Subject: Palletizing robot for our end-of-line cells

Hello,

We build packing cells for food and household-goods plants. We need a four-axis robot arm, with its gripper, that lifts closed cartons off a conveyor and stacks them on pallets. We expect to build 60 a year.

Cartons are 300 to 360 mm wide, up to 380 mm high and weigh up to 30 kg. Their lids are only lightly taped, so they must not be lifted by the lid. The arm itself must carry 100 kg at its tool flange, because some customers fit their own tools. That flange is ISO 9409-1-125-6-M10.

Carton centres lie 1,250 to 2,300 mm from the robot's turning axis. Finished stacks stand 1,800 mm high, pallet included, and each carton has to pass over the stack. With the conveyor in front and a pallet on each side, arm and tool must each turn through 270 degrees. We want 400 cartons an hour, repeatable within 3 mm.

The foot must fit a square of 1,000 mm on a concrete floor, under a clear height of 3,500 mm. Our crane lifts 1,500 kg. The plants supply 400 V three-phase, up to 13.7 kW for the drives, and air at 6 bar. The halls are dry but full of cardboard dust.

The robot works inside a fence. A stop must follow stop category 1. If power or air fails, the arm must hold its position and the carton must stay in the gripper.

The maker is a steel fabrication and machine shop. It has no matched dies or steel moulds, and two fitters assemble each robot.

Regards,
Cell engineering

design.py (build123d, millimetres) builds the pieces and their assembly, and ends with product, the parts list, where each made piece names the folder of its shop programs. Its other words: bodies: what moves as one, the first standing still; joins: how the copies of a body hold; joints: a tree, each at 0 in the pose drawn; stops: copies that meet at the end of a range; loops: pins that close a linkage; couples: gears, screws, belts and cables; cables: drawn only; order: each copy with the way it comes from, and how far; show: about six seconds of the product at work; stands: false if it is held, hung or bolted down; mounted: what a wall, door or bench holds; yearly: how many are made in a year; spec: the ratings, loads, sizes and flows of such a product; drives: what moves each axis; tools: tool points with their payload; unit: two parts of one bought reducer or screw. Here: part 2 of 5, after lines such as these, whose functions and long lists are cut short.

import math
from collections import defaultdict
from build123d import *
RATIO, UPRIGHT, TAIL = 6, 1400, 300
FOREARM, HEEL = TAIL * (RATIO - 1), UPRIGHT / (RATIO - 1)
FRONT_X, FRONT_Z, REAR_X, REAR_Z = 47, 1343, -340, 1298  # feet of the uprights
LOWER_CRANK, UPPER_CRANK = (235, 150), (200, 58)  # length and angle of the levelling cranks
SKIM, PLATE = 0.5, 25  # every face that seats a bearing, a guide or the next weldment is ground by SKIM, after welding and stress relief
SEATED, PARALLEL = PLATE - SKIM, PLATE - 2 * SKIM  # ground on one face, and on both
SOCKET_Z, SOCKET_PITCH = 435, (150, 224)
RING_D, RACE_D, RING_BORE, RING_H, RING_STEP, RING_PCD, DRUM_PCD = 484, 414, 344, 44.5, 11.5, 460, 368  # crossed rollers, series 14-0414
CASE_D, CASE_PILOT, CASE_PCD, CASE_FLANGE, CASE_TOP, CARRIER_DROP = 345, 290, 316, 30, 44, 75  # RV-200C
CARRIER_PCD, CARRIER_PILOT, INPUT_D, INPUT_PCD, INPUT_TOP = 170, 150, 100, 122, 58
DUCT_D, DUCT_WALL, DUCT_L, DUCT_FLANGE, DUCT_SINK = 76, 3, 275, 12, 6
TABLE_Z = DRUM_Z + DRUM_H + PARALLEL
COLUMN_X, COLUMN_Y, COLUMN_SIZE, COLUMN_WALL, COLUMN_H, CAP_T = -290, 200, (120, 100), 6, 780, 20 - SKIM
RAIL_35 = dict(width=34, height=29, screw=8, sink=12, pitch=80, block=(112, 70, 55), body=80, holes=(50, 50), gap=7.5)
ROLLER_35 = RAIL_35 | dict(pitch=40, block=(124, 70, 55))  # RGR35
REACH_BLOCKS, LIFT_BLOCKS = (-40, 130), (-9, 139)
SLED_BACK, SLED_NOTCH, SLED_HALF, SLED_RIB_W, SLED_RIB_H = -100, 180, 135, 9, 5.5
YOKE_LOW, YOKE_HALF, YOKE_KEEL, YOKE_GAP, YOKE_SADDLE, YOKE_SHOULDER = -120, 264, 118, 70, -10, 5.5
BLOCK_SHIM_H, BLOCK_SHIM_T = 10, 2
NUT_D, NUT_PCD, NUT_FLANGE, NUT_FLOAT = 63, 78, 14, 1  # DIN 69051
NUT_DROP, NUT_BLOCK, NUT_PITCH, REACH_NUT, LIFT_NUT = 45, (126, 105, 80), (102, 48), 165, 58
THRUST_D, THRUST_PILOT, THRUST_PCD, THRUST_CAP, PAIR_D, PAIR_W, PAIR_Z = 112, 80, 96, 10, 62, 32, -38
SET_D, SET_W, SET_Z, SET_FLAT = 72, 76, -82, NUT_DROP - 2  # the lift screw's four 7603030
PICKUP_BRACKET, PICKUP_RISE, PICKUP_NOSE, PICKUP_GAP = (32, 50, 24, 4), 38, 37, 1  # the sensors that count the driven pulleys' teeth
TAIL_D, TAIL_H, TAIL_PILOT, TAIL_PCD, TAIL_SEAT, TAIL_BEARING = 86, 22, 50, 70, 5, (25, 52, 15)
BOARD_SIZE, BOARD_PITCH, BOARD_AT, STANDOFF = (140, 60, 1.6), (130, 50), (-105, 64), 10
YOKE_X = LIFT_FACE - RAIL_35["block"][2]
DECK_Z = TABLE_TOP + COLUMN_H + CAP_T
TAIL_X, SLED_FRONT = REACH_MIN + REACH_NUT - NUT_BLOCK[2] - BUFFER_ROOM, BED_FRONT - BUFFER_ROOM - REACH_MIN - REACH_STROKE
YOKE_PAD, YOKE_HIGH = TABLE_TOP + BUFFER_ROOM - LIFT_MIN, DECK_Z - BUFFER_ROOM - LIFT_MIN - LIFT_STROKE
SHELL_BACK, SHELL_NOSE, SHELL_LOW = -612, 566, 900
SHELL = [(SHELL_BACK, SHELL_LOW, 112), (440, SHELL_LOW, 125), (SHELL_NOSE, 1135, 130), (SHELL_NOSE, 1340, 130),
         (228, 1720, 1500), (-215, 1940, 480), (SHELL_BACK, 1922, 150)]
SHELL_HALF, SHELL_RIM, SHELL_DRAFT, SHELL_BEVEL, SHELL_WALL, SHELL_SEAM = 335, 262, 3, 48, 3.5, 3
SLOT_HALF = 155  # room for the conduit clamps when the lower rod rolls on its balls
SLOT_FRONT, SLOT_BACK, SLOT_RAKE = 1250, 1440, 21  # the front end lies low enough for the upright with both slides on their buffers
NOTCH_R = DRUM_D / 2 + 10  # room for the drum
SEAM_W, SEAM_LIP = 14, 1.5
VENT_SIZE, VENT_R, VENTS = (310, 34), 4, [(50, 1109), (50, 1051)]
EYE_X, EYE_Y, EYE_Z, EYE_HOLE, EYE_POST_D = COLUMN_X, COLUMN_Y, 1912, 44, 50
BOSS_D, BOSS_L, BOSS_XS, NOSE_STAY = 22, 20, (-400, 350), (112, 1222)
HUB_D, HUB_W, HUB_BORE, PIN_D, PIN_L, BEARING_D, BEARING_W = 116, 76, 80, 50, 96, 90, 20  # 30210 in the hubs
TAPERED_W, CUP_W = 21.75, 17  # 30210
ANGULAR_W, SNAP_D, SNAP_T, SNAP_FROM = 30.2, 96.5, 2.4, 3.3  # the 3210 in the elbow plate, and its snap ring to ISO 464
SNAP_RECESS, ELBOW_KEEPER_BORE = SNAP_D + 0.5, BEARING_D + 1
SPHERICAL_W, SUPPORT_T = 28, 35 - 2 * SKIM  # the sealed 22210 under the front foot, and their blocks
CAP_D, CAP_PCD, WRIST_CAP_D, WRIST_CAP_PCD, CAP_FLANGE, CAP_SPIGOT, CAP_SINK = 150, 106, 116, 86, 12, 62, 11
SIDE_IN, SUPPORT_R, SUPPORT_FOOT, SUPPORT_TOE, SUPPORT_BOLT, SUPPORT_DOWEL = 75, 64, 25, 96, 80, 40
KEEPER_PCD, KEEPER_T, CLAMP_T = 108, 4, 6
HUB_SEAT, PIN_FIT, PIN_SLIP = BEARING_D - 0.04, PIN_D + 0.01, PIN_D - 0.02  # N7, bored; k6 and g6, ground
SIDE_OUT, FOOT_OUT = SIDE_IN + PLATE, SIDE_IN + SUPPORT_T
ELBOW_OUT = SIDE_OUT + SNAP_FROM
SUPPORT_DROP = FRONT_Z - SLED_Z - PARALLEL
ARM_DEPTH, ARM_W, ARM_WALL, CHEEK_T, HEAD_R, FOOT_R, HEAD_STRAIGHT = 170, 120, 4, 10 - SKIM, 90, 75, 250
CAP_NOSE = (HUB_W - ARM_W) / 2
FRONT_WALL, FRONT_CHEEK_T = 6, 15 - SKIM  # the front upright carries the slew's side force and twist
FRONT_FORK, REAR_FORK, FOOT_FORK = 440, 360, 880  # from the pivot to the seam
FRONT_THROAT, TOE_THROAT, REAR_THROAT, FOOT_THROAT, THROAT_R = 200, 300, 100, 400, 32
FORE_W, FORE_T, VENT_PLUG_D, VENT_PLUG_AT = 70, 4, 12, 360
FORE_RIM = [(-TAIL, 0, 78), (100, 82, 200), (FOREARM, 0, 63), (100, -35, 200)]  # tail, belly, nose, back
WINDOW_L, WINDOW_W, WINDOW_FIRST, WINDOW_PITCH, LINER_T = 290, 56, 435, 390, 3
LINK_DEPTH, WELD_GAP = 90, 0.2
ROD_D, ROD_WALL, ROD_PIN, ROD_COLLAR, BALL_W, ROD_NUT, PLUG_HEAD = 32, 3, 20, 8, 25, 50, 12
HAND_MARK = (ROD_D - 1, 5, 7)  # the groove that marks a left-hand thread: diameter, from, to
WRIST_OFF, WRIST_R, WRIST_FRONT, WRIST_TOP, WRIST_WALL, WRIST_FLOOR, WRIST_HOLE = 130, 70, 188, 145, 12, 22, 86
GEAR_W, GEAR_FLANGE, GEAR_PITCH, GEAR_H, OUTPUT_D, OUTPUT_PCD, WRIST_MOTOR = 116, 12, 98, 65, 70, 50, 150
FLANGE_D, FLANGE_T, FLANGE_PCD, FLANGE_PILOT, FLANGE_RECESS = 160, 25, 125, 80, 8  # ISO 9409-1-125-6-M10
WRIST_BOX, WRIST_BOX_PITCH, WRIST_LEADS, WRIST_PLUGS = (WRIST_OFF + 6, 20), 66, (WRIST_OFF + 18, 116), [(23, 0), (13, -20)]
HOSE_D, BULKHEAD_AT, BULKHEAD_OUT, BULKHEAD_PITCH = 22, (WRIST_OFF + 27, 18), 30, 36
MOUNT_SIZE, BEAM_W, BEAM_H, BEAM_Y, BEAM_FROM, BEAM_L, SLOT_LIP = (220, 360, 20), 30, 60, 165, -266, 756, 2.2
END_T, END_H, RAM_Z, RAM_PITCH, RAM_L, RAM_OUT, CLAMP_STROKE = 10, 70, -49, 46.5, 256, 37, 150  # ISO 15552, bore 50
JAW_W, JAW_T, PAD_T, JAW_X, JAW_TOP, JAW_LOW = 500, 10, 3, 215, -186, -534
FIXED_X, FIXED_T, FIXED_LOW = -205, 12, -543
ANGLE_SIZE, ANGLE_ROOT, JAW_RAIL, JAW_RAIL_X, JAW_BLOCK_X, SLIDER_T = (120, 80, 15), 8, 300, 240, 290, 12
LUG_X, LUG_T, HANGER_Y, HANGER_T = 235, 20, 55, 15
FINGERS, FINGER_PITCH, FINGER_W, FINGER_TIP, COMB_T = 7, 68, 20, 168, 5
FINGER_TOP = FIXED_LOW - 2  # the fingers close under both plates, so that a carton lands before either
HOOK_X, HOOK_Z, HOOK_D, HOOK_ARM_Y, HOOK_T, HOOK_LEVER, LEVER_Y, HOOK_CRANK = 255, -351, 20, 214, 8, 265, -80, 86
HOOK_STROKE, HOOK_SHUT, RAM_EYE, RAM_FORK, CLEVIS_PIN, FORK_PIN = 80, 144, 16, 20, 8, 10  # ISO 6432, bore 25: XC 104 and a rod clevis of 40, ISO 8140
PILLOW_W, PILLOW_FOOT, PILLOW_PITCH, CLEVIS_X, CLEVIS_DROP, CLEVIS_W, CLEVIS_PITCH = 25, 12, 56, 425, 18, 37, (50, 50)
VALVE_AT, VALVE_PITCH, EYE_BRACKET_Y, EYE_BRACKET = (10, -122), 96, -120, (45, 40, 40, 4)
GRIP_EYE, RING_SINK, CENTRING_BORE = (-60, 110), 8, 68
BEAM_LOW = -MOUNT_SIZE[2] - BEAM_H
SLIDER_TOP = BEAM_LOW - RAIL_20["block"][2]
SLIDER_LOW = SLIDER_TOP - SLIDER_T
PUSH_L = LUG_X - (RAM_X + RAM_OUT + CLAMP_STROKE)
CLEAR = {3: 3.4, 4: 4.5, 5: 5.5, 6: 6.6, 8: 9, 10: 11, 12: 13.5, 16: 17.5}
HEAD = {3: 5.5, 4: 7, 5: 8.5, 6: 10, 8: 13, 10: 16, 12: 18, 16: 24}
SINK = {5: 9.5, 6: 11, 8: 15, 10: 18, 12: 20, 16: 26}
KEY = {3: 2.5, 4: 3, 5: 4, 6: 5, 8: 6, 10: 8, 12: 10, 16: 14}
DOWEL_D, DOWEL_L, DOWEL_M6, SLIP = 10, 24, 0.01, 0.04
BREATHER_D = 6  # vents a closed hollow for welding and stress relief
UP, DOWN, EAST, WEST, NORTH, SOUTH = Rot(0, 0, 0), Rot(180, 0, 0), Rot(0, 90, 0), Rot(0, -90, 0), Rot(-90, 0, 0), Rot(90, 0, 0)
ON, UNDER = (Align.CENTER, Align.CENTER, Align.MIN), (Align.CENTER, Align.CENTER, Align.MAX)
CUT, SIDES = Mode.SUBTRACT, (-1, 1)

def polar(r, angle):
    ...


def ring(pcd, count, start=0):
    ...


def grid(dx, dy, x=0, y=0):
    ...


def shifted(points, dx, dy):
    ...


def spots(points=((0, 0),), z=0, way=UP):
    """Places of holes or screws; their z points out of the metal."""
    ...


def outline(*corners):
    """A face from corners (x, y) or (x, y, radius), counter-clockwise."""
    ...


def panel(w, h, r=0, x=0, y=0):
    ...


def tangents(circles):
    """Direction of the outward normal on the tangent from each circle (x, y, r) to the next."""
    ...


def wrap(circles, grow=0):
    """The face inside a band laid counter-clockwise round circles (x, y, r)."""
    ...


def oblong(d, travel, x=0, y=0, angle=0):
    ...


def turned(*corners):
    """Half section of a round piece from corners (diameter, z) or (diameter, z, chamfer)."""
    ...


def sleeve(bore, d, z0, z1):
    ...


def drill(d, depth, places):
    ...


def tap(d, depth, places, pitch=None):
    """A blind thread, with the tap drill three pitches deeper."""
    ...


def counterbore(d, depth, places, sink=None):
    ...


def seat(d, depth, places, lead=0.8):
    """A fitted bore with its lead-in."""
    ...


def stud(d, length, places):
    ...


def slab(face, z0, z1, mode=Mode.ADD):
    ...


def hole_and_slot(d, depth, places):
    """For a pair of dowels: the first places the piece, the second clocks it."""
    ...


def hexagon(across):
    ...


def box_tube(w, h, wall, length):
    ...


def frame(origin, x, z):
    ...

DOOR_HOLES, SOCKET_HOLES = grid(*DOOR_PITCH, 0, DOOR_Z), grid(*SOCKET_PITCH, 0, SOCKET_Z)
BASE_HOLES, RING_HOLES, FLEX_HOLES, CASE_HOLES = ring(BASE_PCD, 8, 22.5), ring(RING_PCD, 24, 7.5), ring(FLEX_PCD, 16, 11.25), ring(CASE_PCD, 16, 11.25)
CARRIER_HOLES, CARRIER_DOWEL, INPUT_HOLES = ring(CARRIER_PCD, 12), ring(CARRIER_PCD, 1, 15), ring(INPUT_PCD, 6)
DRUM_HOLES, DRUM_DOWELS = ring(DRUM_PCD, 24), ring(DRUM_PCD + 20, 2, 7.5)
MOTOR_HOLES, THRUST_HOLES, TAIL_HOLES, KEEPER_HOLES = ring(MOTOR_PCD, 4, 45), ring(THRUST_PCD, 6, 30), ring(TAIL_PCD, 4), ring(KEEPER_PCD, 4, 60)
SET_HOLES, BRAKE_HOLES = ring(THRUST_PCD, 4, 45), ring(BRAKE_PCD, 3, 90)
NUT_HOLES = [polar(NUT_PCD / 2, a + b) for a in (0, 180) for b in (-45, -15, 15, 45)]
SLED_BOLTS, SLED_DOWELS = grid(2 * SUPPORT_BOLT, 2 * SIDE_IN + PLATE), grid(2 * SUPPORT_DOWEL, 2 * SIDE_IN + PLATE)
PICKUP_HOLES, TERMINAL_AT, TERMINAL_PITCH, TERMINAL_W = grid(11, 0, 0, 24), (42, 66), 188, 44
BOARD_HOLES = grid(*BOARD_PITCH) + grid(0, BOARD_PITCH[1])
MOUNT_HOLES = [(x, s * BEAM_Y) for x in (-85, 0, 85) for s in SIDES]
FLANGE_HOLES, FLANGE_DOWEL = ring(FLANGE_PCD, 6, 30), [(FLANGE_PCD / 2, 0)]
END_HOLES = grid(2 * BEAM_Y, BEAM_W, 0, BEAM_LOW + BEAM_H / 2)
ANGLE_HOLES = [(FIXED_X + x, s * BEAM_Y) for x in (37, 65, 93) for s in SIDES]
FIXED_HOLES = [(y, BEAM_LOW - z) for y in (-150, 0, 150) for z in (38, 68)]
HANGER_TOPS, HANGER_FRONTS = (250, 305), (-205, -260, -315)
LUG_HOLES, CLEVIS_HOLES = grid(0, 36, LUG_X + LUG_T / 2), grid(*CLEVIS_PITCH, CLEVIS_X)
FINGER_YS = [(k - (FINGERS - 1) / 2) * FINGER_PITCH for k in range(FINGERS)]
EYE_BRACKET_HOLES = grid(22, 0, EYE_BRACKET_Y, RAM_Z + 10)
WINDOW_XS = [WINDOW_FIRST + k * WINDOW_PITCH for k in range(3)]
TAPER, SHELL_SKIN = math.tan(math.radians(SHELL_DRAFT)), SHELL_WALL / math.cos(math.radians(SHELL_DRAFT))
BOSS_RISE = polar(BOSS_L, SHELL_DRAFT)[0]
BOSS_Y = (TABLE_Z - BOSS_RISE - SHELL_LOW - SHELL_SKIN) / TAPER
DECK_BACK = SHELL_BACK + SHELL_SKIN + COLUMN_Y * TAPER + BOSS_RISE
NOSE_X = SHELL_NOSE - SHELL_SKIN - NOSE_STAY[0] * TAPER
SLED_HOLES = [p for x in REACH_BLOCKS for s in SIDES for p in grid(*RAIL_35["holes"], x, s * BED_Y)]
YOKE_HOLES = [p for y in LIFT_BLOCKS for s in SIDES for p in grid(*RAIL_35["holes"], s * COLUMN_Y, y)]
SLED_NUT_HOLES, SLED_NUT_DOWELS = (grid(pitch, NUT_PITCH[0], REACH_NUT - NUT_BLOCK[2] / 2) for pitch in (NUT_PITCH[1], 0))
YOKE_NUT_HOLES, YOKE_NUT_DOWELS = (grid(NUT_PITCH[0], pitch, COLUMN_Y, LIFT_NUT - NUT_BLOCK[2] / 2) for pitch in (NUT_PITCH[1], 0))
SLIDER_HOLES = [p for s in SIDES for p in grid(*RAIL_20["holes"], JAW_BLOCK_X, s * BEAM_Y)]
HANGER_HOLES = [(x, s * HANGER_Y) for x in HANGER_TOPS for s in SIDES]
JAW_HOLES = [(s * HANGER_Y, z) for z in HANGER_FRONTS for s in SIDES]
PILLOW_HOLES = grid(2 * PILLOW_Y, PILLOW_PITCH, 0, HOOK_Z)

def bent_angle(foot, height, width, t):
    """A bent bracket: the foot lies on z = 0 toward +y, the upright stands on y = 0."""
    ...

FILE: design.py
def make_pickup_bracket():
    t = PICKUP_BRACKET[3]
    with BuildPart() as piece:
        bent_angle(*PICKUP_BRACKET)
        drill(CLEAR[5], t, spots(PICKUP_HOLES, t))
        drill(12, t, spots(z=PICKUP_RISE, way=SOUTH))  # M12 x 1
    return piece.part


# ---------------------------------------------------------------- screw bearings and carriages
def housing_body(d, shoulder, z, width):
    """The seat of a screw's bearings, which stand 4 out of it."""
    low, top, pilot = z + 4, z + width, THRUST_PILOT - SLIP
    revolve(turned((d, low, 1), (THRUST_D, low, 0.5), (THRUST_D, 0, 0.5), (pilot, 0), (pilot, 8, 1), (shoulder, 8, 0.5), (shoulder, top), (d, top)))


def housing_cap(shoulder, z, holes):
    """It stands clear of the housing, so that it clamps the outer rings whatever their width."""
    low = z - THRUST_CAP
    revolve(turned((42, low, 0.5), (THRUST_D, low, 0.5), (THRUST_D, z, 0.5), (shoulder, z), (shoulder, z - 2), (42, z - 2)))
    drill(CLEAR[8], THRUST_CAP, spots(holes, z))


def make_thrust_housing():
    with BuildPart() as piece:
        housing_body(PAIR_D, PAIR_D - 8, PAIR_Z, PAIR_W)
        drill(CLEAR[8], -PAIR_Z, spots(THRUST_HOLES))
    return piece.part


def make_thrust_cap():
    with BuildPart() as piece:
        housing_cap(PAIR_D - 8, PAIR_Z, THRUST_HOLES)
    return piece.part


def lift_flat():
    """The flat that lets the lift carriage pass."""
    split(bisect_by=Plane.YZ.offset(SET_FLAT), keep=Keep.BOTTOM)


def make_lift_housing():  # three of its four bearings face the arm's weight: Ca 74 kN against 8.5, or 660 million turns
    with BuildPart() as piece:
        housing_body(SET_D, SET_D - 10, SET_Z, SET_W)
        lift_flat()
        drill(CLEAR[8], -SET_Z, spots(SET_HOLES))
    return piece.part


def make_lift_cap():
    with BuildPart() as piece:
        housing_cap(SET_D - 10, SET_Z, SET_HOLES)
        lift_flat()
    return piece.part


def make_tail_housing():  # the bearing floats in its seat; the housing is tightened once the screw has centred it
    floor = TAIL_SEAT - 3
    with BuildPart() as piece:
        revolve(turned((36, -6, 0.5), (TAIL_PILOT, -6, 1), (TAIL_PILOT, 0), (TAIL_D, 0, 0.5), (TAIL_D, TAIL_H, 0.5),
                       (TAIL_BEARING[1], TAIL_H, 1), (TAIL_BEARING[1], floor), (36, floor)))
        counterbore(6, TAIL_H, spots(TAIL_HOLES, TAIL_H))
    return piece.part


NUT_BLOCK_SCREWS = [Pos(x, NUT_DROP - NUT_BLOCK[1], z) * SOUTH for x, z in grid(*NUT_PITCH, 0, -NUT_BLOCK[2] / 2)]


def make_nut_block():  # dowelled to its carriage; the nut floats in the bore until its flange is tightened in line with the screw
    w, h, length = NUT_BLOCK
    with BuildPart() as piece:
        slab(panel(w, h, 3, y=NUT_DROP - h / 2), -length, 0)
        seat(NUT_D + NUT_FLOAT, length, spots())
        tap(8, 15, spots(NUT_HOLES))
        drill(CLEAR[12], h, NUT_BLOCK_SCREWS)
        hole_and_slot(DOWEL_D, DOWEL_L / 2 + 2, [Pos(x, NUT_DROP, z) * NORTH for x, z in grid(NUT_PITCH[0], 0, 0, -length / 2)])
    return piece.part


SLED_RIB_Y, SLED_RIB_END = NUT_BLOCK[0] / 2, REACH_BLOCKS[0] + RAIL_35["body"] / 2  # the ribs' outer flanks lie in line with the nut block's


# The slew's torque pushes the blocks sideways. Shims close the rear ones to two ribs and the front ones to the nut block, so that each bears on its rail's shoulder.
def make_reach_carriage():  # notched between its buffer horns for the thrust cap
    near = [(SLED_BACK, -SLED_HALF, 10), (SLED_FRONT, -SLED_HALF, 10), (SLED_FRONT, -48, 5), (SLED_NOTCH, -36, 10)]
    with BuildPart() as piece:
        extrude(outline(*near, *[(x, -y, r) for x, y, r in near[::-1]]), PARALLEL)
        extrude(panel(140, 90, 20), PARALLEL, mode=CUT)
        for s in SIDES:
            slab(panel(SLED_RIB_END - SLED_BACK, SLED_RIB_W, x=(SLED_BACK + SLED_RIB_END) / 2, y=s * (SLED_RIB_Y - SLED_RIB_W / 2)), -SLED_RIB_H, 0)
        counterbore(8, PARALLEL, spots(SLED_HOLES, PARALLEL))
        drill(12, PARALLEL, spots(SLED_BOLTS + SLED_NUT_HOLES, PARALLEL))
        drill(DOWEL_D, PARALLEL, spots(SLED_NUT_DOWELS, PARALLEL))
        for s in SIDES:
            hole_and_slot(DOWEL_D, DOWEL_L / 2 + 2, spots([p for p in SLED_DOWELS if p[1] * s > 0], PARALLEL))
    return piece.part


YOKE_CHANNELS = {COLUMN_Y + BLOCK_SHIM_T / 2: ROLLER_35["block"][1] + BLOCK_SHIM_T, -COLUMN_Y: ROLLER_35["block"][1] + 2 * BLOCK_SHIM_T}  # place and width


# The screw stands to one side, since the rear upright leans back through the middle. On that side the two blocks lie against the channel's inner shoulder,
# and a shim closes each to the outer one. The arm pushes the upper blocks to the near side and the lower ones to the far side: a third shim, inside the lower far block,
# hands that force to the far rail's shoulder. The upper far block finds its own place.
def make_lift_carriage():  # of S690QL: its neck sees up to 340 MPa when all brakes drop at full speed
    right = [(YOKE_KEEL - 30, YOKE_LOW, 25), (YOKE_KEEL, YOKE_PAD, 8), (YOKE_HALF, YOKE_PAD, 10), (YOKE_HALF, YOKE_HIGH), (145, YOKE_HIGH, 15), (YOKE_GAP, 35, 40), (YOKE_GAP, YOKE_SADDLE, 20)]
    with BuildPart() as piece:
        slab(outline(*right, *[(-x, *rest) for x, *rest in right[::-1]]), -YOKE_SHOULDER, PARALLEL)
        for x, width in YOKE_CHANNELS.items():
            slab(panel(width, 4 * YOKE_HIGH, x=x), -YOKE_SHOULDER, 0, CUT)
        counterbore(8, PARALLEL, spots(YOKE_HOLES, PARALLEL))
        drill(12, PARALLEL + YOKE_SHOULDER, spots(YOKE_NUT_HOLES, PARALLEL))
        drill(DOWEL_D, PARALLEL + YOKE_SHOULDER, spots(YOKE_NUT_DOWELS, PARALLEL))
    return piece.part


def make_block_shim():  # ground to 0.02 under the gap measured beside its block, and pushed in with retaining compound
    with BuildPart() as piece:
        extrude(panel(ROLLER_35["body"], BLOCK_SHIM_H, 1, y=BLOCK_SHIM_H / 2), BLOCK_SHIM_T)
    return piece.part


def make_lift_lug():
    root = YOKE_X + YOKE_SHOULDER - REAR_X
    with BuildPart() as piece:
        extrude(outline((root, YOKE_LOW + 8), (20, -84, 30), (52, -52), (0, 0), (-HUB_D / 2 - 6, 0), (root, YOKE_SADDLE - 8)), PLATE)
        drill(HUB_D, PLATE, spots(z=PLATE))
    return piece.part


def side_bearing_seat(t, width):
    """Seat of a trunnion's bearing in a plate, with the threads for its keeper ring."""
    drill(HUB_BORE, t, spots(z=t))
    seat(BEARING_D, width, spots(z=t))
    drill(6, t, spots(KEEPER_HOLES, t))


def support_body():
    toe, foot = SUPPORT_TOE, SUPPORT_FOOT - SUPPORT_DROP
    extrude(outline((-toe, -SUPPORT_DROP), (toe, -SUPPORT_DROP), (toe, foot), (SUPPORT_R, foot, 5), (SUPPORT_R, 0), (-SUPPORT_R, 0), (-SUPPORT_R, foot, 5), (-toe, foot)), SUPPORT_T)
    stud(2 * SUPPORT_R, SUPPORT_T, spots())


SUPPORT_DOWELS = spots(grid(2 * SUPPORT_DOWEL, 0, 0, -SUPPORT_DROP), PLATE / 2, SOUTH)


def support_holes():
    drill(CLEAR[12], SUPPORT_FOOT, spots(grid(2 * SUPPORT_BOLT, 0, 0, SUPPORT_FOOT - SUPPORT_DROP), PLATE / 2, NORTH))
    drill(DOWEL_D, DOWEL_L / 2 + 2, SUPPORT_DOWELS)


# The arm stands on two spherical roller bearings: C0 108 kN against 31 when all brakes drop, and 60 while the slew's collar slips. Hardened dowels take their blocks' shear.
def make_support_block():  # its bearing locates the arm sideways
    with BuildPart() as piece:
        support_body()
        side_bearing_seat(SUPPORT_T, SPHERICAL_W)
        support_holes()
    return piece.part


LOWER_PIN, UPPER_PIN = polar(LOWER_CRANK[0], 180 - LOWER_CRANK[1]), polar(UPPER_CRANK[0], 180 - UPPER_CRANK[1])  # seen from the far side
ANCHOR_STEP = Rot(0, 0, 180 - LOWER_CRANK[1]) * Pos(SUPPORT_R + 2, 0)  # beyond it the arm is thinner, for the rod to pass


def make_anchor_block():  # the far support, with the arm that anchors the levelling chain
    with BuildPart() as piece:
        support_body()
        extrude(wrap([(0, 0, 50), (*LOWER_PIN, 26)]), SUPPORT_T)
        slab(ANCHOR_STEP * panel(LOWER_CRANK[0], 2 * SUPPORT_R, x=LOWER_CRANK[0] / 2), PLATE, SUPPORT_T, CUT)
        seat(BEARING_D, SUPPORT_T, spots(z=SUPPORT_T))  # its bearing floats
        drill(CLEAR[6], SUPPORT_T, spots(KEEPER_HOLES, SUPPORT_T))  # hold it for boring
        support_holes()
        drill(16, PLATE, spots([LOWER_PIN], PLATE))
        drill(15, 125, spots([(SUPPORT_BOLT, 110)], PLATE / 2, NORTH))  # way for the key
    return piece.part


# ---------------------------------------------------------------- pivots
def make_hub():  # two tapered roller bearings back to back: C0 91 kN against 41 at the elbow while the slew's collar slips
    end, shoulder = HUB_W / 2, HUB_W / 2 - TAPERED_W
    with BuildPart() as piece:
        revolve(turned((HUB_SEAT, -end, 0.8), (HUB_D, -end, 0.5), (HUB_D, end, 0.5), (HUB_SEAT, end, 0.8),
                       (HUB_SEAT, shoulder), (HUB_BORE, shoulder), (HUB_BORE, -shoulder), (HUB_SEAT, -shoulder)))
    return piece.part


# Each spacer is fitted to its hub, and marked for it. With the cups pressed in and both cones seated by hand, the gap between the cones (36.0 to 36.75) is measured,
# and the spacer, turned 36.8 long, is ground to 0.02 to 0.05 under it. The caps' screws then clamp through the spacer, and leave the rollers only that preload.
def make_spacer():  # its collar keeps it in line for the shaft
    half, bore, collar = HUB_W / 2 - BEARING_W, PIN_D + 0.8, HUB_BORE - 0.4
    with BuildPart() as piece:
        revolve(turned((bore, -half, 0.3), (58, -half), (58, -5), (collar, -5, 1), (collar, 5, 1), (58, 5), (58, half), (bore, half, 0.3)))
    return piece.part


def make_pivot_shaft():  # slides in against the far cap; the caps then clamp the inner rings on it
    with BuildPart() as piece:
        revolve(turned((0, -PIN_L / 2), (PIN_SLIP, -PIN_L / 2, 1.5), (PIN_SLIP, PIN_L / 2, 1.5), (0, PIN_L / 2)))
        tap(16, 33, spots(z=PIN_L / 2) + spots(z=-PIN_L / 2, way=DOWN))
    return piece.part


def cap_body(d, pcd, outside=()):
    """The flange lies on the cheek at z = 0; the spigot takes the shaft and clamps the cone. Its nose is ground to suit the pair's measured width."""
    floor, bore = (PIN_L - ARM_W) / 2 + 1, PIN_SLIP + SLIP
    top = outside[-1][1] if outside else CAP_FLANGE
    revolve(turned((CLEAR[16], floor), (bore, floor), (bore, CAP_NOSE, 0.8), (CAP_SPIGOT - SLIP, CAP_NOSE, 0.8), (CAP_SPIGOT - SLIP, 0),
                   (d, 0, 0.5), (d, CAP_FLANGE, 1.5), *outside, (CLEAR[16], top)))
    counterbore(8, CAP_FLANGE, spots(ring(pcd, 6, 30), CAP_FLANGE))


def make_pivot_cap(d=CAP_D, pcd=CAP_PCD):
    with BuildPart() as piece:
        cap_body(d, pcd)
        drill(SINK[16], CAP_SINK, spots(z=CAP_FLANGE))
    return piece.part


def make_wrist_cap():
    return make_pivot_cap(WRIST_CAP_D, WRIST_CAP_PCD)


def make_trunnion_cap(out=ELBOW_OUT, width=ANGULAR_W):
    end = out - ARM_W / 2
    with BuildPart() as piece:
        cap_body(CAP_D, CAP_PCD, [(60, CAP_FLANGE), (60, end - width, 0.5), (PIN_FIT, end - width), (PIN_FIT, end - 0.5, 1)])
    return piece.part


def make_foot_cap():
    return make_trunnion_cap(FOOT_OUT, SPHERICAL_W)


def make_clamp_washer():
    with BuildPart() as piece:
        revolve(sleeve(CLEAR[16], 60, 0, CLAMP_T))
    return piece.part


def make_keeper_ring(bore=HUB_BORE):
    with BuildPart() as piece:
        revolve(sleeve(bore, 2 * SUPPORT_R - 2, 0, KEEPER_T))
        drill(CLEAR[6], KEEPER_T, spots(KEEPER_HOLES, KEEPER_T))
    return piece.part


def make_elbow_keeper():  # lies round the bearing, on its snap ring
    return make_keeper_ring(ELBOW_KEEPER_BORE)


# ---------------------------------------------------------------- uprights, forearm and rods
def cheek(end_r, edge, pivots, t=CHEEK_T):
    """A fork's side: round about the pivot at x = 0, along `edge` to the seam with the tube."""
    with BuildPart() as piece:
        upper = [(0, end_r), *edge]
        extrude(outline(*[(x, -y, *r) for x, y, *r in upper], *upper[::-1]), t)
        Cylinder(end_r, t, align=ON)
        for x in pivots:
            seat(CAP_SPIGOT, t, spots([(x, 0)], t))
            drill(8, t, spots(shifted(ring(CAP_PCD, 6, 30), x, 0), t))
    return piece.part


def make_front_cheek():
    return cheek(HEAD_R, [(HEAD_STRAIGHT, HEAD_R, 300), (FRONT_FORK, ARM_DEPTH / 2)], [0], FRONT_CHEEK_T)


def make_rear_cheek():
    return cheek(HEAD_R, [(HEAD_STRAIGHT, HEAD_R, 300), (REAR_FORK, ARM_DEPTH / 2)], [0])


def make_foot_cheek():
    return cheek(FOOT_R, [(60, FOOT_R, 300), (HEEL + 200, HEAD_R, 300), (FOOT_FORK - 40, HEAD_R, 60), (FOOT_FORK, ARM_DEPTH / 2)], [0, HEEL])


FRONT_TUBE, REAR_TUBE = UPRIGHT - 2 * FRONT_FORK, UPRIGHT + HEEL - REAR_FORK - FOOT_FORK
FRONT_THROAT_W, THROAT_W = ARM_W - 2 * FRONT_CHEEK_T, ARM_W - 2 * CHEEK_T


def make_front_tube(length=FRONT_TUBE, wall=FRONT_WALL):
    with BuildPart() as piece:
        box_tube(ARM_W, ARM_DEPTH, wall, length)
    return piece.part


def make_rear_tube():
    return make_front_tube(REAR_TUBE, ARM_WALL)


# The front upright's throats are half round, and reach as near their pivots as forearm and short link let them. Their welds are full-penetration ones
# with ground toes, and see a range of 50 MPa at the slew's peak torque, under their fatigue limit.
def make_front_throat(depth=FRONT_THROAT):
    """A U that closes the box between two cheeks; its legs end on the tube at x = 0."""
    with BuildPart() as piece:
        extrude(oblong(ARM_DEPTH, 2 * depth - ARM_DEPTH), FRONT_THROAT_W / 2, both=True)
        extrude(oblong(ARM_DEPTH - 2 * FRONT_WALL, 2 * depth - ARM_DEPTH), ARM_W, both=True, mode=CUT)
        split(bisect_by=Plane.YZ, keep=Keep.BOTTOM)
    return piece.part


def make_toe_throat():
    with BuildPart() as piece:
        add(make_front_throat(TOE_THROAT))
        drill(BREATHER_D, 2 * FRONT_WALL, spots([(-TOE_THROAT, 0)], way=WEST))
    return piece.part


def make_rear_throat(depth=REAR_THROAT):
    out, inner, r = ARM_DEPTH / 2, ARM_DEPTH / 2 - ARM_WALL, THROAT_R
    with BuildPart() as piece:
        extrude(outline((0, out), (-depth, out, r + ARM_WALL), (-depth, -out, r + ARM_WALL), (0, -out),
                        (0, -inner), (ARM_WALL - depth, -inner, r), (ARM_WALL - depth, inner, r), (0, inner)), THROAT_W / 2, both=True)
    return piece.part


def make_foot_throat():
    with BuildPart() as piece:
        add(make_rear_throat(FOOT_THROAT))
        drill(BREATHER_D, ARM_WALL, spots([(-FOOT_THROAT, 0)], way=WEST))
    return piece.part


def make_link_web():
    with BuildPart() as piece:
        extrude(outline((0, 0), (55, -LINK_DEPTH / 2), (TAIL - 55, -LINK_DEPTH / 2), (TAIL, 0), (TAIL - 55, LINK_DEPTH / 2), (55, LINK_DEPTH / 2)), PLATE)
        drill(HUB_D, PLATE, spots([(0, 0), (TAIL, 0)], PLATE))
    return piece.part


FORE_HUBS = [(-TAIL, 0), (0, 0), (FOREARM, 0)]


def make_forearm_side():
    with BuildPart() as piece:
        extrude(wrap(FORE_RIM), FORE_T)
        drill(HUB_D + WELD_GAP, FORE_T, spots(FORE_HUBS, FORE_T))
        for x in WINDOW_XS:
            extrude(oblong(WINDOW_W + 2 * LINER_T + WELD_GAP, WINDOW_L - WINDOW_W, x), FORE_T, mode=CUT)
    return piece.part


def forearm_strip(keep):
    extrude(wrap(FORE_RIM), FORE_W / 2 - FORE_T, both=True)
    extrude(wrap(FORE_RIM, -FORE_T), FORE_W, both=True, mode=CUT)
    split(bisect_by=Plane.ZX, keep=keep)


def make_forearm_back():
    with BuildPart() as piece:
        forearm_strip(Keep.TOP)
    return piece.part


VENT_PLUG = Pos(FOREARM, 0) * Rot(0, 0, tangents(FORE_RIM)[1]) * Pos(FORE_RIM[2][2], -VENT_PLUG_AT) * EAST


def make_forearm_belly():
    with BuildPart() as piece:
        forearm_strip(Keep.BOTTOM)
        drill(VENT_PLUG_D, FORE_T, [VENT_PLUG])  # vents the box for welding
    return piece.part


def make_window_liner():  # half of a window's wall
    with BuildPart() as piece:
        extrude(oblong(WINDOW_W + 2 * LINER_T, WINDOW_L - WINDOW_W), FORE_W / 2, both=True)
        extrude(oblong(WINDOW_W, WINDOW_L - WINDOW_W), FORE_W, both=True, mode=CUT)
        split(bisect_by=Plane.YZ, keep=Keep.BOTTOM)
    return piece.part


def make_elbow_plate():  # both rods pull beside it, and a double-row bearing takes their moment
    with BuildPart() as piece:
        extrude(wrap([(0, 0, SUPPORT_R), (*LOWER_PIN, 26), (*UPPER_PIN, 26)]), PLATE)
        drill(SNAP_RECESS, SNAP_T, spots(z=PLATE))
        seat(HUB_SEAT, PLATE - SNAP_T, spots(z=PLATE - SNAP_T))
        drill(6, PLATE, spots(KEEPER_HOLES, PLATE))
        drill(16, PLATE, spots([LOWER_PIN, UPPER_PIN], PLATE))
    return piece.part


STUD_RELIEF, FLATS = (4, 13), 24  # of the rod pin's M16 stud


def make_rod_pin():  # screwed into its plate below z = 0; it ends short of the ball
    tip, (relief, root) = ROD_COLLAR + BALL_W - 0.3, STUD_RELIEF
    with BuildPart() as piece:
        revolve(turned((0, 1 - PLATE), (16, 1 - PLATE, 1.5), (16, -relief), (root, -relief), (root, 0), (28, 0, 0.5), (28, ROD_COLLAR, 0.5),
                       (ROD_PIN - 0.02, ROD_COLLAR), (ROD_PIN - 0.02, tip, 1), (0, tip)))
        slab(panel(40, FLATS), -PLATE, tip, Mode.INTERSECT)
        tap(8, 18, spots(z=tip))
    return piece.part


def make_rod_plug():
    spigot = ROD_D - 2 * ROD_WALL - 0.2
    with BuildPart() as piece:
        revolve(turned((20, 0), (ROD_D, 0, 0.5), (ROD_D, PLUG_HEAD), (spigot, PLUG_HEAD), (spigot, 24, 0.5), (20, 24)))  # M20 x 1.5
    return piece.part


def make_lh_rod_plug():  # M20 x 1.5 LH: each rod is a turnbuckle, and is set with both eyes on their pins
    root, start, end = HAND_MARK
    with BuildPart() as piece:
        add(make_rod_plug())
        revolve(sleeve(root, ROD_D, start, end), mode=CUT)
    return piece.part


ROD_START = ROD_NUT + PLUG_HEAD


def make_lower_rod(centres=UPRIGHT):
    with BuildPart() as piece:
        revolve(sleeve(ROD_D - 2 * ROD_WALL, ROD_D, ROD_START, centres - ROD_START))
    return piece.part


def make_upper_rod():
    return make_lower_rod(FOREARM)

# ---------------------------------------------------------------- wrist
WRIST_PARTING, WRIST_DRAFT, WRIST_BOSS, WRIST_PIN = WRIST_WALL - ARM_W / 2, 1.2, 24, polar(*UPPER_CRANK)
WRIST_RIM = [(0, 0, WRIST_R), (45, -WRIST_R + 15, 20), (WRIST_FRONT - 4, -WRIST_R, 5), (WRIST_FRONT - 14, WRIST_TOP - 20, 15), (WRIST_PIN[0], WRIST_TOP - 30, 30)]
WRIST_EAR, SWELL_T, SWELL_FROM, SWELL_RAMP, SWELL_R = [*WRIST_RIM[:-1], (*WRIST_PIN, 27)], 10, 58, 40, 15  # the far cheek, and its swelling above hub and motor
GEAR_PLACE = Pos(WRIST_OFF, -WRIST_R, 0) * NORTH
GEAR_HOLES, GEAR_DOWELS = grid(GEAR_PITCH, GEAR_PITCH), grid(0, GEAR_PITCH + 4)


def wrist_blank(stock=0):
    """The outside of the wrist casting, drafted both ways from the far cheek's inner face."""
    parting = Pos(0, 0, WRIST_PARTING)
    with BuildPart() as blank:
        extrude(parting * wrap(WRIST_RIM), ARM_W - WRIST_WALL + stock, taper=WRIST_DRAFT)
        extrude(-(parting * wrap(WRIST_EAR)), WRIST_WALL + stock, taper=WRIST_DRAFT)
        extrude(Pos(*WRIST_PIN, -ARM_W / 2) * DOWN * Face(Wire.make_circle(WRIST_BOSS)), SIDE_OUT - ARM_W / 2 + stock, taper=2)
    return blank.part


def wrist_room():
    """What the core leaves free for the forearm's nose and the motor."""
    wall, floor, rim = WRIST_FRONT - WRIST_WALL, WRIST_FLOOR - WRIST_R, WRIST_OFF - GEAR_W / 2
    with BuildPart() as room:
        extrude(outline((-110, -110), (rim, -110), (rim, floor, 4), (wall, floor, 3), (wall, 220), (-110, 220)), ARM_W / 2 - WRIST_WALL, both=True)
        extrude(GEAR_PLACE * panel(WRIST_HOLE - 2, WRIST_HOLE - 2, 6), 40, both=True)
    return room.part


def wrist_swelling():
    """Thickens the far cheek inward, where the levelling rod's overhung pin bends it, and rounds it into the front wall."""
    parting, wall = Pos(0, 0, WRIST_PARTING), WRIST_FRONT - WRIST_WALL
    with BuildPart() as swelling:
        extrude(parting * wrap(WRIST_RIM), SWELL_T + SWELL_R, taper=WRIST_DRAFT)
        extrude(parting * (Plane.XZ * outline((-wall, SWELL_T), (wall, SWELL_T, SWELL_R), (wall, ARM_W), (-wall, ARM_W))), 2 * WRIST_TOP, both=True, mode=CUT)
        extrude(parting * wrap(WRIST_EAR), SWELL_T, taper=WRIST_DRAFT)
        split(bisect_by=Plane((0, SWELL_FROM, WRIST_PARTING), z_dir=(0, SWELL_T, -SWELL_RAMP)))
    return swelling.part


def make_wrist_bracket():  # A356 in the T6 temper
    with BuildPart() as piece:
        add(wrist_blank())
        add(wrist_room(), mode=CUT)
        add(wrist_swelling())
        split(bisect_by=Plane.ZX.offset(-WRIST_R))
        for way in (UP, DOWN):
            seat(CAP_SPIGOT, WRIST_WALL, [way * Pos(0, 0, ARM_W / 2)])
            drill(8, WRIST_WALL, [way * s for s in spots(ring(WRIST_CAP_PCD, 6, 30), ARM_W / 2)])
        tap(16, PLATE + 3, spots([WRIST_PIN], -SIDE_OUT, DOWN))
        drill(5, WRIST_WALL, spots(grid(0, WRIST_BOX_PITCH, *WRIST_BOX), -ARM_W / 2, DOWN))
        drill(22, WRIST_WALL + SWELL_T, spots([WRIST_LEADS], -ARM_W / 2, DOWN))
        drill(5, WRIST_WALL, spots(grid(0, BULKHEAD_PITCH, *BULKHEAD_AT), ARM_W / 2))
        tap(8, 16, [GEAR_PLACE * s for s in spots(GEAR_HOLES, way=DOWN)])
        hole_and_slot(6, 10, [GEAR_PLACE * s for s in spots(GEAR_DOWELS, way=DOWN)])
    return piece.part


def make_tool_flange():
    with BuildPart() as piece:
        revolve(turned((24, FLANGE_RECESS), (FLANGE_PILOT, FLANGE_RECESS), (FLANGE_PILOT, 0, 0.8), (FLANGE_D, 0, 1), (FLANGE_D, 16, 1), (92, 16), (92, FLANGE_T + 3, 1),
                       (OUTPUT_D, FLANGE_T + 3, 0.5), (OUTPUT_D, FLANGE_T), (24, FLANGE_T)))
        counterbore(8, FLANGE_T - FLANGE_RECESS, spots(ring(OUTPUT_PCD, 6), FLANGE_RECESS, DOWN))
        drill(10, 16, spots(FLANGE_HOLES + FLANGE_DOWEL, 16))
    return piece.part


# ---------------------------------------------------------------- shell
def shell_body(inset=0, start=0):
    """One half of the shell as a solid, `inset` under its skin, from `start` off the middle plane."""
    rim_inset, bevel = inset / math.cos(math.radians(SHELL_DRAFT)), math.radians(SHELL_BEVEL)
    knee = SHELL_RIM - (inset / math.cos(bevel) - rim_inset) / (math.tan(bevel) - TAPER)
    mouth = Face(outline(*SHELL).outer_wire().offset_2d(-rim_inset - start * TAPER))
    with BuildPart() as body:
        extrude(Pos(0, 0, start) * mouth, knee - start, taper=SHELL_DRAFT)
        extrude(body.faces().sort_by(Axis.Z)[-1], SHELL_HALF - inset - knee, taper=SHELL_BEVEL)
        fillet(body.edges().filter_by_position(Axis.Z, knee - 0.1, knee + 0.1), 30 - inset)
        fillet(body.faces().sort_by(Axis.Z)[-1].edges(), 20 - inset)
    return body.part


def make_near_shell():
    back, nose, top = SHELL_BACK - 20, SHELL_NOSE + 20, EYE_Z + 50
    with BuildPart() as piece:
        add(shell_body(0, SHELL_SEAM))
        add(shell_body(SHELL_WALL), mode=CUT)
        for end, reach in ((SLOT_BACK, back), (SLOT_FRONT, nose)):
            slot = outline((end, 0), (top, 0), (top, SLOT_HALF), (end + SLOT_RAKE, SLOT_HALF))
            extrude(Plane.YZ * slot, reach, dir=(1, 0, 0), mode=CUT)
        with BuildSketch(Plane.XZ.offset(-SHELL_LOW)):
            Circle(NOTCH_R)
        extrude(amount=30, both=True, mode=CUT)
        for x, y in VENTS:
            slab(panel(*VENT_SIZE, VENT_R, x, y), SHELL_HALF - 10, SHELL_HALF, CUT)
        drill(EYE_HOLE, 80, spots([(EYE_X, top)], EYE_Y, NORTH))
        drill(CLEAR[6] + 1, 20, [SOUTH.inverse() * place * Pos(0, 0, 10) for place in boss_places(-1)])
    return piece.part


def make_far_shell():
    with BuildPart() as piece:
        add(make_near_shell())
        mirror(about=Plane.YZ, mode=Mode.REPLACE)
    return piece.part


def seam_strip(region):
    """The H section that holds the rims of both halves together, where their seam runs through `region`."""
    def band(outer, inner):
        rim = outline(*SHELL).outer_wire()
        return (Face(rim.offset_2d(outer)) - Face(rim.offset_2d(-inner))) & region

    sunk = SHELL_SEAM * TAPER
    with BuildPart() as piece:
        extrude(band(SEAM_LIP, SHELL_SKIN + SEAM_LIP + sunk), SEAM_W / 2, both=True)
        for s in SIDES:
            extrude(Pos(0, 0, s * SHELL_SEAM) * band(-sunk, SHELL_SKIN + sunk), SEAM_W, dir=(0, 0, s), mode=CUT)
    return piece.part


def make_nose_seam():
    return seam_strip(outline((NOTCH_R, 0), (2 * SHELL_NOSE, 0), (2 * SHELL_NOSE, SLOT_FRONT), (NOTCH_R, SLOT_FRONT)))


def make_back_seam():
    return seam_strip(outline((2 * SHELL_BACK, 0), (-NOTCH_R, 0), (-NOTCH_R, SLOT_BACK), (2 * SHELL_BACK, SLOT_BACK)))


SCREEN_T, SCREEN_SLOT, SCREEN_PITCH, SCREEN_RIM = 1, 4, 8, 15


def make_vent_screen():  # keeps fingers from the slew belt
    (x, upper), (_, lower), (length, height) = *VENTS, VENT_SIZE
    with BuildPart() as piece:
        extrude(panel(length + 2 * SCREEN_RIM, upper - lower + height + 2 * SCREEN_RIM, 6, x, (upper + lower) / 2), SCREEN_T)
        with Locations(*VENTS), GridLocations(SCREEN_PITCH, 0, length // SCREEN_PITCH, 1):
            Box(SCREEN_SLOT, height, SCREEN_T, align=ON, mode=CUT)
    return piece.part


def boss_places(s):
    """Where the half on side s lies on its bosses: two below, one behind and one in the nose."""
    c, t = polar(1, SHELL_DRAFT)
    walls = [*[((x, s * BOSS_Y, TABLE_Z - BOSS_RISE), Vector(0, 0, -1)) for x in BOSS_XS],
             ((DECK_BACK - BOSS_RISE, s * COLUMN_Y, DECK_Z + SEATED / 2), Vector(-1, 0, 0)), ((NOSE_X, s * NOSE_STAY[0], NOSE_STAY[1]), Vector(1, 0, 0))]
    return [frame(point, Vector(0, s * c, 0) - out * t, out * c + Vector(0, s * t, 0)) for point, out in walls]


def make_sensor_board():
    with BuildPart() as piece:
        Box(*BOARD_SIZE, align=ON)
        drill(3.2, BOARD_SIZE[2], spots(BOARD_HOLES, BOARD_SIZE[2]))
    return piece.part


# ---------------------------------------------------------------- gripper
def make_mount_plate():
    t = MOUNT_SIZE[2]
    with BuildPart() as piece:
        extrude(panel(*MOUNT_SIZE[:2], 12), t)
        drill(CENTRING_BORE, t, spots(z=t))
        seat(FLANGE_PILOT, RING_SINK, spots(z=t))
        drill(18, t, spots([GRIP_EYE], t))  # M18 x 1
        drill(CLEAR[10], t, spots(FLANGE_HOLES, t))
        drill(DOWEL_D, DOWEL_L / 2 + 2, spots(FLANGE_DOWEL, t))
        drill(CLEAR[6], t, spots(MOUNT_HOLES, t))
        drill(5, t, spots(grid(VALVE_PITCH, 0, *VALVE_AT), t))
    return piece.part


def make_centring_ring():  # half in the mount plate, half in the tool flange's recess
    top, d = RING_SINK + FLANGE_RECESS - 0.2, FLANGE_PILOT - SLIP
    with BuildPart() as piece:
        revolve(turned((CENTRING_BORE, 0, 0.5), (d, 0, 1), (d, top, 1), (CENTRING_BORE, top, 0.5)))
    return piece.part


def beam_section():
    """Outline and void of a 30 x 60 profile with six slots of size 8."""
    half = [(-4.1, 0), (-4.1, SLOT_LIP), (-8.2, SLOT_LIP), (-8.2, 5), (-4.2, 9)]
    slot, w, h, points = half + [(-a, b) for a, b in half[::-1]], BEAM_W / 2, BEAM_H / 2, []
    for corner, (ux, uy), middles in (((-w, -h), (1, 0), [w]), ((w, -h), (0, 1), [w, 3 * w]), ((w, h), (-1, 0), [w]), ((-w, h), (0, -1), [w, 3 * w])):
        points += [corner] + [(corner[0] + ux * (m + a) - uy * b, corner[1] + uy * (m + a) + ux * b) for m in middles for a, b in slot]
    return points, [(-12.8, -4.5), (-9, -4.5), (-4.5, -9), (4.5, -9), (9, -4.5), (12.8, -4.5), (12.8, 4.5), (9, 4.5), (4.5, 9), (-4.5, 9), (-9, 4.5), (-12.8, 4.5)]


BEAM_PORTS, BEAM_PORT_D, BEAM_THREAD = grid(0, BEAM_W), 6.8, 20


def make_beam():
    rim, void = beam_section()
    with BuildPart() as piece:
        extrude(outline(*rim), BEAM_L)
        extrude(outline(*void), BEAM_L, mode=CUT)
        drill(BEAM_PORT_D, BEAM_L, spots(BEAM_PORTS, BEAM_L))
        drill(8, BEAM_THREAD, spots(BEAM_PORTS, BEAM_L) + spots(BEAM_PORTS, way=DOWN))
    return piece.part


def end_plate_body():
    extrude(panel(MOUNT_SIZE[1], END_H, 4, y=RAM_Z), END_T)
    drill(CLEAR[8], END_T, spots(END_HOLES, END_T))


def make_ram_plate():
    with BuildPart() as piece:
        end_plate_body()
        drill(40.5, END_T, spots([(0, RAM_Z)], END_T))
        drill(CLEAR[8], END_T, spots(grid(RAM_PITCH, RAM_PITCH, 0, RAM_Z), END_T))
    return piece.part


def make_end_plate():
    with BuildPart() as piece:
        end_plate_body()
        drill(5, END_T, spots(EYE_BRACKET_HOLES, END_T))
    return piece.part


EYE_OUT, EYE_SCREWS = 28, 28  # stack sensor from the bracket's back, and the screws above its foot


def make_sensor_bracket():
    t = EYE_BRACKET[3]
    with BuildPart() as piece:
        bent_angle(*EYE_BRACKET)
        drill(18, t, spots([(0, EYE_OUT)], t))  # M18 x 1
        drill(CLEAR[5], t, spots([(x - EYE_BRACKET_Y, 0) for x, _ in EYE_BRACKET_HOLES], EYE_SCREWS, SOUTH))
    return piece.part


def angle_section():
    w, h, t = ANGLE_SIZE
    return outline((0, 0), (w, 0), (w, t), (t, t, ANGLE_ROOT), (t, h), (0, h))


ANGLE_HEEL = FIXED_X - ANGLE_SIZE[2]


def make_jaw_angle():  # its foot runs forward, so that the clamp's 274 N m leave 45 MPa in the root and 0.7 kN on a slot nut
    t = ANGLE_SIZE[2]
    with BuildPart() as piece:
        extrude(angle_section(), MOUNT_SIZE[1] / 2, both=True)
        drill(CLEAR[6], t, [Pos(x - ANGLE_HEEL, 0, y) * SOUTH for x, y in ANGLE_HOLES])
        drill(CLEAR[8], t, [Pos(0, BEAM_LOW - z, y) * WEST for y, z in FIXED_HOLES])
    return piece.part


def make_fixed_jaw():
    right = [(JAW_W / 2, FIXED_LOW, 10), (JAW_W / 2, BEAM_LOW - 85, 20), (MOUNT_SIZE[1] / 2, BEAM_LOW - ANGLE_SIZE[2] - ANGLE_ROOT - 1, 10)]
    with BuildPart() as piece:
        extrude(outline(*right, *[(-x, *rest) for x, *rest in right[::-1]]), FIXED_T)
        drill(8, FIXED_T, spots(FIXED_HOLES, FIXED_T))
    return piece.part


def jaw_outline():
    """The moving jaw's face, notched for the hook's fingers."""
    half, deep = FINGER_W / 2 + 8, JAW_LOW + 20
    notches = [p for y in FINGER_YS for p in ((y - half, JAW_LOW), (y - half, deep, 8), (y + half, deep, 8), (y + half, JAW_LOW))]
    return outline((-JAW_W / 2, JAW_LOW, 8), *notches, (JAW_W / 2, JAW_LOW, 8), (JAW_W / 2, JAW_TOP, 8), (-JAW_W / 2, JAW_TOP, 8))


def make_moving_jaw():
    with BuildPart() as piece:
        extrude(jaw_outline(), JAW_T)
        counterbore(6, JAW_T, spots(JAW_HOLES, way=DOWN))
        drill(6, JAW_T, spots(PILLOW_HOLES, JAW_T))
    return piece.part


def make_jaw_pad():
    with BuildPart() as piece:
        extrude(jaw_outline(), PAD_T)
    return piece.part


def make_jaw_slider():
    half, tip = BEAM_Y + 26, CLEVIS_X + 40
    near = [(JAW_X + JAW_T, -half, 8), (335, -half, 8), (335, -40, 20), (tip, -40, 8)]
    with BuildPart() as piece:
        extrude(outline(*near, *[(x, -y, r) for x, y, r in near[::-1]]), SLIDER_T)
        drill(CLEAR[5], SLIDER_T, spots(SLIDER_HOLES, SLIDER_T))
        drill(CLEAR[8], SLIDER_T, spots(HANGER_HOLES + LUG_HOLES, SLIDER_T))
        drill(6, SLIDER_T, spots(CLEVIS_HOLES, SLIDER_T))
    return piece.part


def make_jaw_hanger():
    front = JAW_X + JAW_T
    with BuildPart() as piece:
        extrude(outline((front, HOOK_Z + 20), (front + 32, HOOK_Z + 20, 8), (320, JAW_TOP, 20), (320, SLIDER_LOW), (front, SLIDER_LOW)), HANGER_T)
        tap(8, 22, spots([(x, SLIDER_LOW) for x in HANGER_TOPS], HANGER_T / 2, NORTH))
        tap(6, 16, spots([(front, z) for z in HANGER_FRONTS], HANGER_T / 2, WEST))
    return piece.part


def make_push_lug():
    with BuildPart() as piece:
        extrude(outline((-30, SLIDER_TOP), (30, SLIDER_TOP), (30, RAM_Z + 18, 15), (-30, RAM_Z + 18, 15)), LUG_T)
        drill(CLEAR[12], LUG_T, spots([(0, RAM_Z)], LUG_T))
        tap(8, 22, spots([(y, SLIDER_TOP) for _, y in LUG_HOLES], LUG_T / 2, SOUTH))
    return piece.part


PUSH_AF = 24


def make_push_rod():
    with BuildPart() as piece:
        extrude(hexagon(PUSH_AF), PUSH_L)
        tap(16, 36, spots(way=DOWN), 1.5)
        tap(12, 26, spots(z=PUSH_L))
    return piece.part


HOOK_REACH, COMB_Z = HOOK_X - JAW_X - JAW_T, FINGER_TOP - COMB_T - HOOK_Z


def make_hook_bearing():
    foot, toe = PILLOW_FOOT - HOOK_REACH, PILLOW_PITCH / 2 + 9
    with BuildPart() as piece:
        extrude(outline((-HOOK_REACH, -toe), (foot, -toe), (foot, -17, 5), (17, -17, 14), (17, 17, 14), (foot, 17, 5), (foot, toe), (-HOOK_REACH, toe)), PILLOW_W)
        seat(HOOK_D + 0.2, PILLOW_W, spots(z=PILLOW_W), 0.5)
        drill(CLEAR[6], PILLOW_FOOT, spots(grid(0, PILLOW_PITCH, foot), PILLOW_W / 2, EAST))
    return piece.part


def make_hook_shaft():
    with BuildPart() as piece:
        Cylinder(HOOK_D / 2, JAW_W)
    return piece.part


def make_hook_arm():
    with BuildPart() as piece:
        extrude(outline((-20, COMB_Z + COMB_T), (25, COMB_Z + COMB_T), (34, -105, 40), (18, 19, 16), (-20, 19, 16)), HOOK_T)
        drill(HOOK_D + WELD_GAP, HOOK_T, spots(z=HOOK_T))
    return piece.part


def make_hook_lever():  # opens the hook by hand when the air is off
    with BuildPart() as piece:
        extrude(wrap([(0, 0, 19), (HOOK_LEVER, 0, 9)]), HOOK_T)
        drill(HOOK_D + WELD_GAP, HOOK_T, spots(z=HOOK_T))
    return piece.part


def make_hook_crank():
    with BuildPart() as piece:
        extrude(wrap([(0, 0, 17), (HOOK_CRANK, 0, 9.5)]), HOOK_T)
        drill(HOOK_D + WELD_GAP, HOOK_T, spots(z=HOOK_T))
        drill(FORK_PIN + 0.1, HOOK_T, spots([(HOOK_CRANK, 0)], HOOK_T))
    return piece.part


def make_hook_comb():
    tip, half, w = FINGER_TIP - HOOK_X, HOOK_ARM_Y + HOOK_T + 8, FINGER_W / 2
    fingers = [p for y in FINGER_YS[::-1] for p in ((-22, y + w, 3), (tip, y + w, 6), (tip, y - w, 6), (-22, y - w, 3))]
    with BuildPart() as piece:
        extrude(outline((-22, -half, 3), (28, -half, 3), (28, half, 3), (-22, half, 3), *fingers), COMB_T)
    return piece.part


# ---------------------------------------------------------------- bought parts, to their catalogue sizes
def make_screw(d, length, low=None):  # ISO 4762, or DIN 7984 with a `low` head
    head = low or d
    with BuildPart() as piece:
        revolve(turned((0, -length), (d, -length, 0.4), (d, 0), (HEAD[d], 0), (HEAD[d], head, d / 12), (0, head)))
        slab(hexagon(KEY[d]), 0.45 * head, head, CUT)
    return piece.part


def make_button_screw(d, length):  # ISO 7380
    with BuildPart() as piece:
        revolve(turned((0, -length), (d, -length, 0.5), (d, 0), (1.75 * d, 0), (1.75 * d, 0.1 * d), (1.4 * d, 0.35 * d), (0.8 * d, 0.55 * d), (0, 0.55 * d)))
        slab(hexagon(KEY[d] - 1), 0.15 * d, d, CUT)
    return piece.part


def make_bolt(d, length, across=13, head=5.3):  # ISO 4017
    with BuildPart() as piece:
        revolve(turned((0, -length), (d, -length, 0.6), (d, 0), (0, 0)))
        extrude(hexagon(across), head)
    return piece.part


def make_nut(d, across, height):
    with BuildPart() as piece:
        extrude(hexagon(across), height)
        drill(d, height, spots(z=height))
    return piece.part


def make_ring(bore, d, width):  # a washer, a locknut, or one ring of a bearing
    with BuildPart() as piece:
        edge = min(1, width / 15)
        revolve(turned((bore, 0, edge), (d, 0, edge), (d, width, edge), (bore, width, edge)))
    return piece.part


def make_race(fit, parting, width, rows=1):
    """Inner or outer ring of a bearing; each row of balls or rollers is drawn as a ridge on the inner ring."""
    middles = [width * (k + 0.5) / rows for k in range(rows)]
    track = [p for z in middles for p in ((parting, z - 5), (parting + 9, z - 2), (parting + 9, z + 2), (parting, z + 5))]
    with BuildPart() as piece:
        revolve(turned((fit, width, 1), (fit, 0, 1), (parting, 0), *track, (parting, width)))
    return piece.part


def make_snap_ring_race():  # outer ring of the 3210 NR
    top = ANGULAR_W - SNAP_FROM
    with BuildPart() as piece:
        add(make_race(BEARING_D, 66.1, ANGULAR_W, 2))
        revolve(sleeve(BEARING_D, SNAP_D, top - SNAP_T, top))
    return piece.part


def make_bearing_cup():
    with BuildPart() as piece:
        revolve(turned((73, 0), (BEARING_D, 0, 1), (BEARING_D, CUP_W), (83, CUP_W)))
    return piece.part


def make_bearing_cone():  # with its rollers and sealing ring
    small, seal = TAPERED_W - BEARING_W, TAPERED_W - 2
    with BuildPart() as piece:
        revolve(turned((PIN_D, small, 1), (73.9, small), (82.9, CUP_W), (82.9, seal), (BEARING_D - 0.3, seal), (BEARING_D - 0.3, TAPERED_W), (PIN_D, TAPERED_W, 1)))
    return piece.part


CLIPS = {CLEVIS_PIN: (6, 12, 0.7), FORK_PIN: (8, 16, 1)}  # DIN 6799 for each pin: groove, outside, thickness


def make_clevis_pin(d, grip):  # its head lies on z = 0
    groove, _, t = CLIPS[d]
    near, far = -grip - 0.2, -grip - 0.25 - t
    with BuildPart() as piece:
        revolve(turned((0, far - 2), (d, far - 2, 0.5), (d, far), (groove, far), (groove, near), (d, near), (d, 0), (d + 4, 0), (d + 4, 2, 0.5), (0, 2)))
    return piece.part


def make_clip(d):
    groove, outside, t = CLIPS[d]
    with BuildPart() as piece:
        revolve(sleeve(groove, outside, 0, t))
        slab(panel(outside, 0.85 * groove, x=outside / 2), 0, t, CUT)
    return piece.part


def make_dowel(d, length):
    with BuildPart() as piece:
        revolve(turned((0, 0), (d, 0, d / 10), (d, length, d / 10), (0, length)))
    return piece.part


def make_connector_box():
    with BuildPart() as piece:
        extrude(panel(180, 244, 6, y=SOCKET_Z), 4)
        extrude(panel(180, 200, 8, y=SOCKET_Z), 110)
        extrude(panel(172, 192, 4, y=SOCKET_Z), 60, mode=CUT)
        for x in (-42, 10):
            extrude(Pos(x, SOCKET_Z - 100, 58) * SOUTH * panel(44, 84, 5), 28)  # keyed power and signal sockets
        stud(18, 28, spots([(52, SOCKET_Z - 100)], 58, SOUTH))  # air coupling
        drill(CLEAR[6], 4, spots(SOCKET_HOLES, 4))
    return piece.part


def make_slew_outer_ring():
    middle, d = (RING_H + RING_STEP) / 2, RACE_D - 0.9
    with BuildPart() as piece:
        revolve(turned((d, 0), (RING_D, 0, 1), (RING_D, RING_H, 1), (d, RING_H), (d, middle + 10), (d + 20, middle), (d, middle - 10)))
        drill(CLEAR[12], RING_H, spots(RING_HOLES, RING_H))
        stud(8, 12, [Rot(0, 0, a) * Pos(RING_D / 2 - 1, 0, middle) * EAST for a in (0, 180)])  # grease nipples
    return piece.part


def make_slew_inner_ring():
    top, middle, d = RING_H + RING_STEP, (RING_H + RING_STEP) / 2, RACE_D - 1
    with BuildPart() as piece:
        revolve(turned((RING_BORE, RING_STEP), (d, RING_STEP), (d, middle - 10), (d + 20, middle), (d, middle + 10), (d, top, 1), (RING_BORE, top)))
        drill(12, 35, spots(DRUM_HOLES, top))
    return piece.part


def make_slew_case():  # its flange lies on z = 0
    low, bore, lid = 13 - CARRIER_DROP, INPUT_D + 0.1, CASE_TOP - 6
    with BuildPart() as piece:
        revolve(turned((250.1, low), (CASE_PILOT - SLIP, low, 2), (CASE_PILOT - SLIP, 0), (CASE_D, 0), (CASE_D, CASE_FLANGE), (CASE_PILOT, CASE_FLANGE),
                       (CASE_PILOT, CASE_TOP, 2), (bore, CASE_TOP), (bore, lid), (250.1, lid)))
        drill(CLEAR[12], CASE_FLANGE, spots(CASE_HOLES, CASE_FLANGE))
    return piece.part


def make_slew_carrier():
    cranks, low = ring(INPUT_D + 60.4, 3), -CARRIER_DROP
    with BuildPart() as piece:
        revolve(turned((90, low + 5), (CARRIER_PILOT, low + 5), (CARRIER_PILOT, low, 1), (250, low, 1), (250, 20), (INPUT_D + 0.1, 20), (INPUT_D + 0.1, -20.1), (90, -20.1)))
        stud(24, 2, spots(cranks, 20))
        stud(60, 12, spots(cranks, 22))  # crank gears
        drill(12, 30, spots(CARRIER_HOLES, low, DOWN))
        drill(DOWEL_D, DOWEL_L / 2 + 2, spots(CARRIER_DOWEL, low, DOWN))
    return piece.part


def make_slew_input():  # the centre gear, with its flange
    bore, under = DUCT_D + 6, CASE_TOP + 1
    with BuildPart() as piece:
        revolve(turned((bore, -20), (INPUT_D, -20), (INPUT_D, under), (140, under), (140, INPUT_TOP), (INPUT_D - SLIP, INPUT_TOP), (INPUT_D - SLIP, INPUT_TOP + 8, 1), (bore, INPUT_TOP + 8)))
        drill(8, INPUT_TOP - under, spots(INPUT_HOLES, INPUT_TOP))
    return piece.part
